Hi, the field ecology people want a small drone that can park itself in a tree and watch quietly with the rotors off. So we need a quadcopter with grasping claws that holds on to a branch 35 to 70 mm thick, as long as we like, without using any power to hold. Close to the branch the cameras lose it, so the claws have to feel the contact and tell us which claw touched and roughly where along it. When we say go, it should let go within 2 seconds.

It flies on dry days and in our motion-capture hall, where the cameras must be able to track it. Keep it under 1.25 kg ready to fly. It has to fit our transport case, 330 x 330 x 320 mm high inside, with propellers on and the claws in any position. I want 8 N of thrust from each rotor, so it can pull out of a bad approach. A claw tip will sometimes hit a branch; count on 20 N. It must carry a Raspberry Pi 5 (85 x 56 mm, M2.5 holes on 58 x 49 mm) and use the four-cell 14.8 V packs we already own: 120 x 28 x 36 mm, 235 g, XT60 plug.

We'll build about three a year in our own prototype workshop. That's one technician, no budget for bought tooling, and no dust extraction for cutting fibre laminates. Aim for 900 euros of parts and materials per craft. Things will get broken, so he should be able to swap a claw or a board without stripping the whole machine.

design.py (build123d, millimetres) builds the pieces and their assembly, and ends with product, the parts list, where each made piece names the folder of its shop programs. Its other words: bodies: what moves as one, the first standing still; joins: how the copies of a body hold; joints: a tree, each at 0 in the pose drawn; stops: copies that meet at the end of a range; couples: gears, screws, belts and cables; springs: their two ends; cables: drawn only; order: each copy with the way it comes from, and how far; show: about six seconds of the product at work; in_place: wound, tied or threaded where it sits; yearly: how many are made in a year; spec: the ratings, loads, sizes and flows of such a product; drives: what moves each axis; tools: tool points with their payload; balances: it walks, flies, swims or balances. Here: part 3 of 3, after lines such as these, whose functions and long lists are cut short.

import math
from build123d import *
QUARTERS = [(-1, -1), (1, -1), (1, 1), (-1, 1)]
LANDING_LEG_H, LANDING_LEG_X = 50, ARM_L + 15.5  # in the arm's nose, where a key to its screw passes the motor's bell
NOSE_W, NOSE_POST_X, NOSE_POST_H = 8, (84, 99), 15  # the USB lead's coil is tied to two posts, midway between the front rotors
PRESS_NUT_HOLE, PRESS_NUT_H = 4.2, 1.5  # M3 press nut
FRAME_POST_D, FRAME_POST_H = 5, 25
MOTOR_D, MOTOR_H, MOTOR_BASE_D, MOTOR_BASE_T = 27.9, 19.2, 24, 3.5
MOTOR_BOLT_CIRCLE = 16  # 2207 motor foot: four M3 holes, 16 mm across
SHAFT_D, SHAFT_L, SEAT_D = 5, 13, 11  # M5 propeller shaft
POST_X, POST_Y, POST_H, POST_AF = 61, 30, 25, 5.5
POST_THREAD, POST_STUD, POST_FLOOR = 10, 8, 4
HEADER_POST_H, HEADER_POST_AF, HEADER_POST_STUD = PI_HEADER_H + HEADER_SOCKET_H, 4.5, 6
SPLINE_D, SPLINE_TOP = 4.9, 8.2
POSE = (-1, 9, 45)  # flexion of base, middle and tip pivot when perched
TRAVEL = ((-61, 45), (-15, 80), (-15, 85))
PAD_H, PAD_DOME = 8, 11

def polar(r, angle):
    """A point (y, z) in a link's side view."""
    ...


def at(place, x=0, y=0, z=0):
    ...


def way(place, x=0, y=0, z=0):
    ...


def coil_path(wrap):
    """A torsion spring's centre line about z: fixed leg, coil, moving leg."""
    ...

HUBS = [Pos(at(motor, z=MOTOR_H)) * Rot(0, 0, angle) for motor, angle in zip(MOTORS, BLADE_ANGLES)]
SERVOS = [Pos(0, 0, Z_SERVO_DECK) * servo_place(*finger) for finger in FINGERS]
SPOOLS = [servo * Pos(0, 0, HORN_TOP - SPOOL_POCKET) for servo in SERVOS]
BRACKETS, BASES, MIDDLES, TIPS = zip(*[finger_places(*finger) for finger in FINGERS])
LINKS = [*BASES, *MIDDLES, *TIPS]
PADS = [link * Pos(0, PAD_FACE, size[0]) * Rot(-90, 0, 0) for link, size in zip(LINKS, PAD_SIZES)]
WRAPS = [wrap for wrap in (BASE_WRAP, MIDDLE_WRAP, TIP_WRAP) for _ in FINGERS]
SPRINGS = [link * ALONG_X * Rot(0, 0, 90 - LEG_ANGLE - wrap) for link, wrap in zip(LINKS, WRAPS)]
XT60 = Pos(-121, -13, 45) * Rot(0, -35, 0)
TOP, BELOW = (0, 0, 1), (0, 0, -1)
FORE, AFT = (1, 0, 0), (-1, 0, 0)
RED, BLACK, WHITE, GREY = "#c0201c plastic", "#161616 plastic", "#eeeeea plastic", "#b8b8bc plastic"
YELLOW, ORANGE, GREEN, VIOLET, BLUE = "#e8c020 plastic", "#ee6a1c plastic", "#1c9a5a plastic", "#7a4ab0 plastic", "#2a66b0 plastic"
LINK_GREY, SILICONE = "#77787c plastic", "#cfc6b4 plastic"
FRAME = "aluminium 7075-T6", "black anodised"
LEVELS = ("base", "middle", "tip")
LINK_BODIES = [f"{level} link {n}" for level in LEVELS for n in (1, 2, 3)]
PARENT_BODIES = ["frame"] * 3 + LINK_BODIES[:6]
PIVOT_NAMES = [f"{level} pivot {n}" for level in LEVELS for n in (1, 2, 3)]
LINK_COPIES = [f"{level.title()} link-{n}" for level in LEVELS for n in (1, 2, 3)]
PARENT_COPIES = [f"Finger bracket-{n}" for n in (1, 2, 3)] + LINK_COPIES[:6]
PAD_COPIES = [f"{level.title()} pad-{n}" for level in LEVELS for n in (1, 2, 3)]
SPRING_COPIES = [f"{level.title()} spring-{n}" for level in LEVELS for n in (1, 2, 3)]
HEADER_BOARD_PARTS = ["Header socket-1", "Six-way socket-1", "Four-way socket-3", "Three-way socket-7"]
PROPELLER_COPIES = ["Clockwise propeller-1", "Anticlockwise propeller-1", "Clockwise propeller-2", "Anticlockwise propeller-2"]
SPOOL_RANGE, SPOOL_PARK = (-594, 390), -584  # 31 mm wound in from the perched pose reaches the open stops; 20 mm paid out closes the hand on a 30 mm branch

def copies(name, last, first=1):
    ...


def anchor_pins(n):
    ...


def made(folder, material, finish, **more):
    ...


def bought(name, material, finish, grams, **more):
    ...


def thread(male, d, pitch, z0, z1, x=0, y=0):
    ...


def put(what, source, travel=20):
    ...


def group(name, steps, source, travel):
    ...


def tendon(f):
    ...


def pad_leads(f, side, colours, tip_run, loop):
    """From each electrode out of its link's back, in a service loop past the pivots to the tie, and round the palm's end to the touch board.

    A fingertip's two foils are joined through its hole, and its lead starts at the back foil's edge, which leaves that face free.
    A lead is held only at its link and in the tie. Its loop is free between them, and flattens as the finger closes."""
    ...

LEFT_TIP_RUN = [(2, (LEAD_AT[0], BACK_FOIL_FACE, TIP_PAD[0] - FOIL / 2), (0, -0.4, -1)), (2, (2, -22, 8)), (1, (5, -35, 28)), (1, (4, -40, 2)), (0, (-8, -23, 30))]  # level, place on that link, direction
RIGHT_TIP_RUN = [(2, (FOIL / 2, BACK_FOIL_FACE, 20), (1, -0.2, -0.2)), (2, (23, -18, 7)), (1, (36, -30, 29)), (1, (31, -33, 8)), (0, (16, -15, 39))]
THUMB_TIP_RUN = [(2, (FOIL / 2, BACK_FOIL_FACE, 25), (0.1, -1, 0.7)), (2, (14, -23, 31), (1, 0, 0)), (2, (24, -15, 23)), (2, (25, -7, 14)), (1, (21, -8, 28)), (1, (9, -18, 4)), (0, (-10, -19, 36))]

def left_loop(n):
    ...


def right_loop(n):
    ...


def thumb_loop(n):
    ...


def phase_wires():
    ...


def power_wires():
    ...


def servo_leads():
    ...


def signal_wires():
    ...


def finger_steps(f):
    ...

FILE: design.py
def servo_steps(f):
    n, out = f + 1, way(SERVOS[f], z=1)
    return [put([f"Servo case-{n}", f"Servo output-{n}"], out, 30), put(copies("Servo screw", 2 * n, 2 * n - 1), out), put(f"Servo horn-{n}", out), put(f"Spool-{n}", out), put(f"Spool screw-{n}", out)]


MOTOR = "brushless outrunner motor 2207, 1750 KV, shaft 5"
SERVO = "serial bus servo 23 x 12 x 28, 6 V, 0.44 N m, coreless motor, metal gears, 12-bit magnetic encoder, multi-turn"
COMPUTER = "single-board computer Raspberry Pi 5, 5 V 5 W"
ESC = "four-in-one speed controller 45 A, 3-6S, 30.5 mm stack"
STRAP = "hook-and-loop battery strap 20 x 250 with buckle"
STEEL = {"finish": "blackened steel"}

product = {
    "name": "Perching quadcopter with a tactile three-fingered hand",
    "yearly": 3,
    "pieces": {
        "Arm": made("arm", *FRAME),
        "Bottom plate": made("bottom_plate", *FRAME),
        "Centre plate": made("centre_plate", *FRAME),
        "Top plate": made("top_plate", *FRAME),
        "Battery pad": made("battery_pad", "rubber", "black rubber"),
        "Side panel": made("side_panel", "PETG", "#c8a232 plastic"),
        "Tail mount": made("tail_mount", "PETG", BLACK),
        "Marker cap": made("marker_cap", "PETG", "#e2e2e6 plastic"),
        "Computer deck": made("computer_deck", "PETG", "#2b9be0 plastic"),
        "Servo deck": made("servo_deck", "PETG", "#202022 plastic"),
        "Palm": made("palm", "PLA", "#202022 plastic"),
        "Spool": made("spool", "PETG", "#dedad6 plastic"),
        "Finger bracket": made("finger_bracket", "PLA", "#202022 plastic"),
        "Base link": made("base_link", "PLA", LINK_GREY),
        "Middle link": made("middle_link", "PLA", LINK_GREY),
        "Tip link": made("tip_link", "PLA", LINK_GREY),
        "Base pad": made("base_pad", "silicone", SILICONE),
        "Middle pad": made("middle_pad", "silicone", SILICONE),
        "Tip pad": made("tip_pad", "silicone", SILICONE),
        "Electrode": made("electrode", "copper", "copper"),
        **{f"{level.title()} spring": made(f"{level}_spring", "spring steel", "blackened steel") for level in LEVELS},
        "Spring arbor": made("spring_arbor", "PLA", BLACK),
        "Base bush": made("base_bush", "brass C360", "brass"),
        "Pivot bush": made("pivot_bush", "brass C360", "brass"),
        "Servo board": made("servo_board", "FR4", BLUE),
        "Touch board": made("touch_board", "FR4", BLUE),
        "Header board": made("header_board", "FR4", BLUE),
        "Motor base": bought(MOTOR, "aluminium 7075", "black anodised", 4.6, threads=[thread(False, 3, 0.5, 0, MOTOR_BASE_T, *polar(MOTOR_BOLT_CIRCLE / 2, a)) for a in range(0, 360, 90)]),
        "Motor windings": bought(MOTOR, "copper on silicon steel", "copper", 13.9),
        "Motor bell": bought(MOTOR, "aluminium and steel", "#3a3a40 paint", 14.5, threads=[thread(True, SHAFT_D, 0.8, MOTOR_H, MOTOR_H + SHAFT_L)]),
        "Clockwise propeller": bought("two-blade propeller 5 x 4.5 inch, clockwise, 5 mm bore", "PC", "#a8e010 plastic", 3),
        "Anticlockwise propeller": bought("two-blade propeller 5 x 4.5 inch, anticlockwise, 5 mm bore", "PC", "#4a1ea8 plastic", 3),
        "Servo case": bought(SERVO, "aluminium", "black anodised", 19),
        "Servo output": bought(SERVO, "steel", "steel", 1, threads=[thread(False, 2, 0.4, SPLINE_TOP, SPLINE_TOP - 5)]),
        "Servo horn": bought(SERVO, "acetal (POM)", WHITE, 0.4),
        "Battery": bought("lithium polymer battery pack 4S, 14.8 V, 2300 mAh, 75 C, with balance lead", "lithium polymer", "#c9a01e plastic", 235),
        "Battery strap": bought(STRAP, "fabric", "#18181a fabric", 4, flexible=True),
        "Strap buckle": bought(STRAP, "stainless steel 304", "steel", 2),
        "Narrow strap": bought("hook-and-loop strap 10 x 200", "fabric", "#14141c fabric", 1.5, flexible=True),
        "Battery plug": bought("XT60 connector pair, 60 A", "PA6", "#d8c078 plastic", 3.5),
        "Power plug": bought("XT60 connector pair, 60 A", "PA6", "#d8c078 plastic", 3.5),
        **{name: bought("XT30 connector pair, 15 A", "PA6", "#d8c078 plastic", 0.8) for name in ("Supply plug", "Deck plug")},
        "Balance plug": bought("JST XH 5-way balance plug", "PA6", WHITE, 0.6),
        "Speed controller": bought(ESC, "FR4", "#1c1c20 plastic", 12),
        "Speed controller pads": bought(ESC, "copper", "gold", 0.5),
        "Flight controller": bought("flight controller F405, 3-6S, 30.5 mm stack, with gyroscope and 5 V regulator", "FR4", "#23262b plastic", 9),
        "Stack damper": bought("rubber stack grommet M3 x 7", "silicone", "#e0d060 rubber", 0.15),
        "Capacitor": bought("electrolytic capacitor 1000 uF 35 V, low ESR", "aluminium", "#22304a plastic", 3),
        "Receiver": bought("2.4 GHz radio receiver 5 V with two aerials, on foam tape", "FR4", "#9a9a90 plastic", 3),
        "Computer regulator": bought("step-down regulator module 14.8 V to 5 V 5 A, cutting off under 12 V, on foam tape", "FR4", BLUE, 5),
        "Servo regulator": bought("step-down regulator module 14.8 V to 6 V 5 A, cutting off under 12 V, on foam tape", "FR4", BLUE, 5),
        "Computer board": bought(COMPUTER, "FR4", "#1f7a3c plastic", 22),
        "Computer ports": bought(COMPUTER, "steel", "nickel", 19),
        "Computer header": bought(COMPUTER, "PBT-GF30", BLACK, 5),
        "Microcontroller": bought("microcontroller module Teensy 4.0 with pin headers, 5 V 0.5 W", "FR4", "#1f7a3c plastic", 5),
        "Header socket": bought("pin socket 2 x 5, 2.54 mm, 3 A a contact", "PBT-GF30", BLACK, 0.7),
        "USB plug": bought("USB-A plug, moulded on its lead", "PVC", BLACK, 7),
        "Micro USB plug": bought("micro-B USB plug, moulded on its lead", "PVC", BLACK, 3),
        **{f"{word}-way {part}": bought(f"JST PH {ways}-way connector, socket and plug, 2 A", "PA6", WHITE, 0.06 * ways) for word, ways in (("Three", 3), ("Four", 4), ("Six", 6)) for part in ("socket", "plug")},
        **{name: bought("cable tie 2.5 x 100, nylon, 80 N", "PA6", finish, 0.2, flexible=True) for name, finish in (("Red tie", RED), ("Green tie", GREEN), ("Coil tie", WHITE), ("Aerial tie", WHITE), ("Supply tie", BLACK))},
        **{name: bought("cable tie 2.5 x 160, nylon, 80 N", "PA6", finish, 0.3, flexible=True) for name, finish in (("Tail tie", GREEN), ("Capacitor tie", BLACK))},
        "Fuse": bought("wire-ended fuse 5 A fast, 125 V, in heat-shrink sleeve", "ceramic", BLACK, 0.4),
        "Lead tie": bought("wrap of tying wire", "PVC", ORANGE, 0.05),
        "Anchor pin": bought("headed brass pin 1 x 3.5", "brass", "brass", 0.04),
        "Tendon stop": bought("crimp sleeve for 0.6 mm line", "copper", "copper", 0.1),  # the line is knotted behind it
        "Eyelet": bought("flanged ceramic thread eyelet, outside 3, bore 1.4, polished", "ceramic", WHITE, 0.1),
        "Frame post": bought("aluminium round spacer M3 x 25, threaded, outside 5", "aluminium", "black anodised", 0.9, threads=[thread(False, 3, 0.5, 0, FRAME_POST_H)]),
        "Nose post": bought("aluminium round spacer M3 x 15, threaded, outside 5", "aluminium", "black anodised", 0.5, threads=[thread(False, 3, 0.5, 0, NOSE_POST_H)]),
        "Landing leg": bought("aluminium round spacer M3 x 50, threaded, outside 5", "aluminium", "black anodised", 1.8, threads=[thread(False, 3, 0.5, 0, LANDING_LEG_H)]),
        "Header post": bought("brass hexagon standoff M2.5 x 11 + 6, male-female", "brass", "brass", 1.4,
                              threads=[thread(True, 2.5, 0.45, 0, -HEADER_POST_STUD), thread(False, 2.5, 0.45, HEADER_POST_H, POST_FLOOR)]),
        "Lower post": bought("nylon hexagon standoff M3 x 25, female-female", "PA6", "#2c2c30 plastic", 0.7, threads=[thread(False, 3, 0.5, 0, POST_THREAD), thread(False, 3, 0.5, POST_H, POST_H - POST_THREAD)]),
        "Upper post": bought("nylon hexagon standoff M3 x 25 + 8, male-female", "PA6", "#2c2c30 plastic", 0.8, threads=[thread(True, 3, 0.5, 0, -POST_STUD), thread(False, 3, 0.5, POST_H, POST_H - POST_THREAD)]),
        "Press nut": bought("knurled broaching nut M3, hole 4.2", "steel", "zinc steel", 0.25, threads=[thread(False, 3, 0.5, PRESS_NUT_H, -PRESS_NUT_H)]),
        "Insert": {"bought": "INSERT M2.5x4"},
        "Stack screw": {"bought": "ISO7380 M3x30", **STEEL},
        **{name: {"bought": "ISO7380 M3x12", **STEEL} for name in ("Arm screw", "Landing leg screw")},
        **{name: {"bought": "ISO7380 M3x8", **STEEL} for name in ("Post screw", "Nose post screw")},
        "Palm screw": {"bought": "ISO7380 M3x10", "finish": "zinc steel"},
        "Deck screw": {"bought": "ISO7380 M3x10", **STEEL},
        "Lower post screw": {"bought": "ISO10642 M3x16"},
        "Motor screw": {"bought": "ISO7380 M3x10", "finish": "zinc steel"},
        **{name: {"bought": "ISO7089 M3"} for name in ("Motor washer", "Deck washer", "Base pivot washer")},
        "Board screw": {"bought": "ISO7380 M2.5x6", "finish": "zinc steel"},
        "Servo screw": {"bought": "TAPPING 2.2x6.5"},
        "Spool screw": {"bought": "ISO4762 M2x12", **STEEL},
        "Bracket screw": {"bought": "ISO10642 M3x12"},
        "Base pivot screw": {"bought": "ISO4762 M3x35", **STEEL},
        "Pivot screw": {"bought": "ISO7380 M3x25", "finish": "zinc steel"},
        "Pivot nut": {"bought": "ISO4032 M3"},
        "Propeller nut": {"bought": "ISO7040 M5"},
        **{name: {"bought": "ISO10511 M3"} for name in ("Base pivot nut", "Bracket nut", "Stack nut")},
    },
    "bodies": {
        "frame": ["Centre plate-1"],
        **{f"rotor {n}": [f"Motor bell-{n}", PROPELLER_COPIES[n - 1], f"Propeller nut-{n}", f"Marker cap-{n}"] for n in (1, 2, 3, 4)},
        **{f"spool {n}": [f"Servo output-{n}", f"Servo horn-{n}", f"Spool-{n}", f"Spool screw-{n}"] for n in (1, 2, 3)},
        **{f"base link {n}": [f"Base link-{n}", f"Base pad-{n}", f"Electrode-{n}", *anchor_pins(n), f"Base spring-{n}", f"Eyelet-{n}", f"Lead tie-{n}"] for n in (1, 2, 3)},
        **{f"middle link {n}": [f"Middle link-{n}", f"Middle pad-{n}", f"Electrode-{n + 3}", *anchor_pins(n + 3), f"Middle spring-{n}",
                                *[f"Spring arbor-{n + k}" for k in (3, 6)],
                                *[f"{name}-{n + k}" for name in ("Pivot bush", "Pivot screw", "Pivot nut") for k in (0, 3)]] for n in (1, 2, 3)},
        **{f"tip link {n}": [f"Tip link-{n}", f"Tip pad-{n}", f"Electrode-{n + 6}", *anchor_pins(n + 6), f"Electrode-{n + 9}", f"Tip spring-{n}", f"Tendon stop-{n}"] for n in (1, 2, 3)},
    },
    "joins": [
        # Metal threads without a lock nut (motors, arms, posts, legs, spools, finger pivots) are set with threadlocker, which isn't listed
        *[[nut_copy, "Centre plate-1", "press"] for nut_copy in copies("Press nut", 8)],
        *[[f"Insert-{n}", "Computer deck-1" if n <= 4 else "Servo deck-1", "press"] for n in range(1, 10)],  # knurled, and melted in
        *[[f"Marker cap-{n}", f"Propeller nut-{n}", "glue"] for n in (1, 2, 3, 4)],
        *[[pad, link, "glue"] for pad, link in zip(PAD_COPIES, LINK_COPIES)],  # silicone adhesive on the sanded face
        *[[pad, f"Electrode-{k + 1}", "overmould"] for k, pad in enumerate(PAD_COPIES)],
        *[[pin, f"Electrode-{n}", "solder"] for n in range(1, 10) for pin in anchor_pins(n)],
        *[[f"Electrode-{n + 9}", f"Tip link-{n}", "glue"] for n in (1, 2, 3)],
        *[[f"Eyelet-{n}", f"Base link-{n}", "glue"] for n in (1, 2, 3)],
        ["Battery pad-1", "Bottom plate-1", "glue"], ["Deck plug-1", "Servo deck-1", "glue"],
        ["Receiver-1", "Bottom plate-1", "glue"], ["Computer regulator-1", "Servo deck-1", "glue"], ["Servo regulator-1", "Servo deck-1", "glue"],  # foam tape
        ["Capacitor-1", "Speed controller pads-1", "solder"], ["Microcontroller-1", "Servo board-1", "solder"],
        ["Four-way socket-1", "Servo board-1", "solder"], ["Four-way socket-2", "Touch board-1", "solder"],
        *[[f"Three-way socket-{n}", "Servo board-1" if n <= 3 else "Touch board-1", "solder"] for n in range(1, 7)],
        *[[socket, "Header board-1", "solder"] for socket in HEADER_BOARD_PARTS],
        ["Computer ports-1", "Computer board-1", "solder"],
        ["USB plug-1", "Computer ports-1", "press"], ["Micro USB plug-1", "Microcontroller-1", "press"],  # plugged in by hand, held by spring contacts
        *[[name, held, "tie"] for name in ("Battery strap-1", "Narrow strap-1") for held in ("Battery-1", "Bottom plate-1")],  # drawn tight and closed by hook and loop
        *[[f"Red tie-{n}", f"Arm-{n}", "tie"] for n in (1, 2, 3, 4)], ["Green tie-1", "Arm-1", "tie"], ["Green tie-2", "Arm-4", "tie"],
        ["Tail tie-1", "Centre plate-1", "tie"], ["Capacitor tie-1", "Capacitor-1", "tie"], ["Supply tie-1", "Tail mount-1", "tie"],
        ["Aerial tie-1", "Bottom plate-1", "tie"], *[[f"Coil tie-{n}", f"Nose post-{n}", "tie"] for n in (1, 2)],
    ],
    "joints": [
        *[{"name": f"rotor {k + 1}", "type": "hinge", "on": "frame", "moves": f"rotor {k + 1}", "at": list(hub.position), "axis": list(TOP)} for k, hub in enumerate(HUBS)],
        *[{"name": f"spool {k + 1}", "type": "hinge", "on": "frame", "moves": f"spool {k + 1}", "at": list(place.position), "axis": list(way(place, z=1)), "range": list(SPOOL_RANGE)} for k, place in enumerate(SPOOLS)],
        *[{"name": PIVOT_NAMES[k], "type": "hinge", "on": PARENT_BODIES[k], "moves": LINK_BODIES[k], "at": list(link.position), "axis": list(way(link, -1)),
           "range": [q - POSE[k // 3] for q in TRAVEL[k // 3]]} for k, link in enumerate(LINKS)],
    ],
    "stops": [{"joint": PIVOT_NAMES[k], "at": q - POSE[k // 3], "between": [LINK_COPIES[k], PARENT_COPIES[k]]} for k in range(9) for q in TRAVEL[k // 3]],
    # A tendon only pulls, and its three sprung pivots share the stroke as the branch allows, each over its whole range
    "couples": [{"follows": PIVOT_NAMES[k], "drive": f"spool {k % 3 + 1}", "ratio": (TRAVEL[k // 3][0] - POSE[k // 3]) / SPOOL_RANGE[0], "cable": True} for k in range(9)],
    "springs": [{"copy": SPRING_COPIES[k], "from": [PARENT_BODIES[k], list(at(place, *(coil_path(wrap)[0] @ 0)))], "to": [LINK_BODIES[k], list(at(place, *(coil_path(wrap)[2] @ 1)))]}
                for k, (place, wrap) in enumerate(zip(SPRINGS, WRAPS))],
    "drives": [
        *[{"joint": f"rotor {n}", "by": [f"Motor base-{n}", f"Motor bell-{n}"], "rated": 0.1, "peak": 0.19, "speed": 150000} for n in (1, 2, 3, 4)],
        *[{"joint": f"spool {n}", "by": [f"Servo case-{n}", f"Servo output-{n}"], "rated": 0.15, "peak": 0.44, "speed": 660} for n in (1, 2, 3)],
    ],
    "tools": [{"on": f"Tip pad-{n}", "at": list(at(PADS[n + 5], z=PAD_H)), "payload_kg": 0.37} for n in (1, 2, 3)],  # a third of the craft each, borne by the springs with the servos off
    "balances": True,  # it flies or hangs; on the ground it stands on its four legs
    # Rails: battery 14.8 V, 55 A at full throttle, through the XT60 isolator and 12 AWG leads to the speed controller (4 x 45 A);
    #   the flight controller reads its shunt and limits the throttle at 60 A in all, the XT60's rating.
    #   From its pads the flight controller by the stack ribbon, and both regulators by the 5 A fuse, the pair that climbs the tail and the XT30.
    #   5 V 2.5 A: computer by header board J2, three contacts a pole; microcontroller by the USB lead. 6 V 3.6 A: servo board J1, two contacts a pole.
    #   5 V 0.1 A from the flight controller: receiver. 3.3 V from the computer: header board J3 to touch board J1, with I2C.
    # Header board J4 is the computer's UART to the flight controller. With the XT30, J2 to J4 and the USB lead pulled, each deck lifts off.
    # Motors: one channel of the speed controller each, by three phase wires along the arm; these propellers take 0.07 N m and 13 A at most, 36 A for a moment in a step.
    # Servos with their encoders: servo board J2 to J4, a three-wire bus lead each, 1.2 A at stall.
    # Electrodes: touch board J2 to J4, one lead each; a fingertip's two foils share theirs.
    # Stop: the radio's kill switch reaches the flight controller through the receiver and cuts all four rotors.
    # The pack has no protection circuit and the rotors' rail no fuse: the flight controller watches the voltage, the regulators shed their loads at 3 V a cell, and the pack is unplugged after use.
    "cables": [
        *[tendon(f) for f in range(3)],
        *pad_leads(0, -1, (RED, "#14402a plastic", ORANGE), LEFT_TIP_RUN, left_loop),
        *pad_leads(1, 1, (GREEN, ORANGE, YELLOW), RIGHT_TIP_RUN, right_loop),
        *pad_leads(2, -1, (VIOLET, GREY, RED), THUMB_TIP_RUN, thumb_loop),
        *phase_wires(), *power_wires(), *servo_leads(), *signal_wires(),
    ],
    "order": [
        put("Centre plate-1", TOP), put(copies("Press nut", 8), TOP), put(copies("Frame post", 6), TOP), put(copies("Post screw", 6), BELOW),
        put(copies("Arm", 4), BELOW), put("Bottom plate-1", BELOW), put(copies("Arm screw", 4), BELOW), put(copies("Stack screw", 4), BELOW, 35),
        put(copies("Nose post", 2), TOP), put(copies("Nose post screw", 2), BELOW),
        put(copies("Landing leg", 4), BELOW), put(copies("Landing leg screw", 4), TOP),
        *[put([f"Motor base-{n}", f"Motor windings-{n}", f"Motor bell-{n}"], TOP) for n in (1, 2, 3, 4)], put(copies("Motor washer", 16), BELOW), put(copies("Motor screw", 16), BELOW),
        put("Battery pad-1", BELOW), put("Receiver-1", TOP),
        *group("speed controller", [put(["Speed controller-1", "Speed controller pads-1"], TOP), put(copies("Stack damper", 4), TOP), put("Capacitor-1", TOP)], TOP, 35),
        *group("flight controller", [put("Flight controller-1", TOP), put(copies("Stack damper", 8, 5), TOP)], TOP, 25), put(copies("Stack nut", 4), TOP),
        put("Fuse-1", TOP), {"put": [*copies("Red tie", 4), *copies("Green tie", 2), "Tail tie-1", "Capacitor tie-1", "Aerial tie-1"], "in_place": "tied"},
        put(copies("Side panel", 2), TOP, 30), put("Top plate-1", TOP), put("Tail mount-1", TOP),
        *group("computer deck", [put("Computer deck-1", TOP), put(copies("Insert", 4), TOP), put(copies("Lower post", 4), TOP), put(copies("Lower post screw", 4), BELOW)], TOP, 20),
        put(copies("Deck washer", 6), TOP), put(copies("Deck screw", 6), TOP), {"put": ["Supply tie-1"], "in_place": "tied"},
        put(["Computer board-1", "Computer ports-1", "Computer header-1"], TOP, 30), put(copies("Board screw", 3), TOP), put("Header post-1", TOP),
        *group("header board", [put("Header board-1", TOP), put(HEADER_BOARD_PARTS[0], BELOW), put(HEADER_BOARD_PARTS[1:], TOP)], TOP, 20), put("Board screw-4", TOP),
        *group("servo deck", [
            put("Servo deck-1", TOP), put(copies("Insert", 9, 5), TOP), *[step for f in range(3) for step in servo_steps(f)], put(["Computer regulator-1", "Servo regulator-1", "Deck plug-1"], TOP),
            *group("touch board", [put("Touch board-1", TOP), put(["Four-way socket-2", *copies("Three-way socket", 6, 4)], TOP)], TOP, 20),
            *group("servo board", [put("Servo board-1", TOP), put(["Four-way socket-1", "Microcontroller-1", *copies("Three-way socket", 3)], TOP)], TOP, 20),
            put(copies("Board screw", 9, 5), TOP), put(copies("Four-way plug", 2) + copies("Three-way plug", 6), TOP)], TOP, 30),
        put(copies("Upper post", 4), TOP), put(["Six-way plug-1", "Four-way plug-3", "Three-way plug-7"], TOP), put("Supply plug-1", AFT),
        *group("hand", [put("Palm-1", TOP), *[step for f in range(3) for step in group(f"finger {f + 1}", finger_steps(f), TOP, 20)], put(copies("Bracket nut", 6), TOP, 5), put(copies("Bracket screw", 6), BELOW)], TOP, 20),
        put(copies("Palm screw", 4), TOP),
        *[put(f"Tendon stop-{f + 1}", way(TIPS[f], z=1), 5) for f in range(3)], {"put": copies("Lead tie", 3), "in_place": "tied"},
        put(["USB plug-1", "Micro USB plug-1"], FORE, 30), {"put": copies("Coil tie", 2), "in_place": "tied"},
        put(["Battery-1", "Balance plug-1"], BELOW), put("Strap buckle-1", (0, -1, 0)), {"put": ["Battery strap-1", "Narrow strap-1"], "in_place": "threaded"},
        put("Power plug-1", AFT), put("Battery plug-1", way(XT60, -1)),
        *[{"put": [name], "path": [[0, 0, 14], [20 * a, 70 * b, 0]]} for name, (a, b) in zip(PROPELLER_COPIES, QUARTERS)], put(copies("Propeller nut", 4), TOP), put(copies("Marker cap", 4), TOP),
    ],
    "show": [
        {"move": {**{f"rotor {n}": 1080 * (-1) ** n for n in (1, 2, 3, 4)}, **{f"spool {n}": SPOOL_PARK for n in (1, 2, 3)}}, "seconds": 2, "steady": True},
        {"move": {**{f"rotor {n}": 1620 * (-1) ** n for n in (1, 2, 3, 4)}, **{f"spool {n}": SPOOL_PARK / 2 for n in (1, 2, 3)}}, "seconds": 1, "steady": True},
        {"move": {**{f"rotor {n}": 2160 * (-1) ** n for n in (1, 2, 3, 4)}, "spool 1": 0, "spool 2": 0}, "seconds": 1, "steady": True},
        {"move": {**{f"rotor {n}": 2520 * (-1) ** n for n in (1, 2, 3, 4)}, "spool 3": 0}, "seconds": 1},
        {"move": {f"spool {n}": SPOOL_RANGE[1] / 2 for n in (1, 2, 3)}, "seconds": 1},
    ],
    "spec": {
        "grams": 1020, "volts": 14.8,
        "loads": [*[{"on": f"Tip pad-{n}", "newtons": 3.7, "way": list(TOP)} for n in (1, 2, 3)],  # hanging from a branch
                  *[{"on": f"Motor base-{n}", "newtons": 8, "way": list(TOP)} for n in (1, 2, 3, 4)],  # full thrust
                  *[{"on": f"Spool-{n}", "newtons": 50, "way": list(TOP)} for n in (1, 2, 3)],  # the tendon at the servo's torque limit
                  *[{"on": f"Tip link-{n}", "newtons": 20, "way": list(way(TIPS[n - 1], y=-1))} for n in (1, 3)]],  # flying into a branch
    },
}
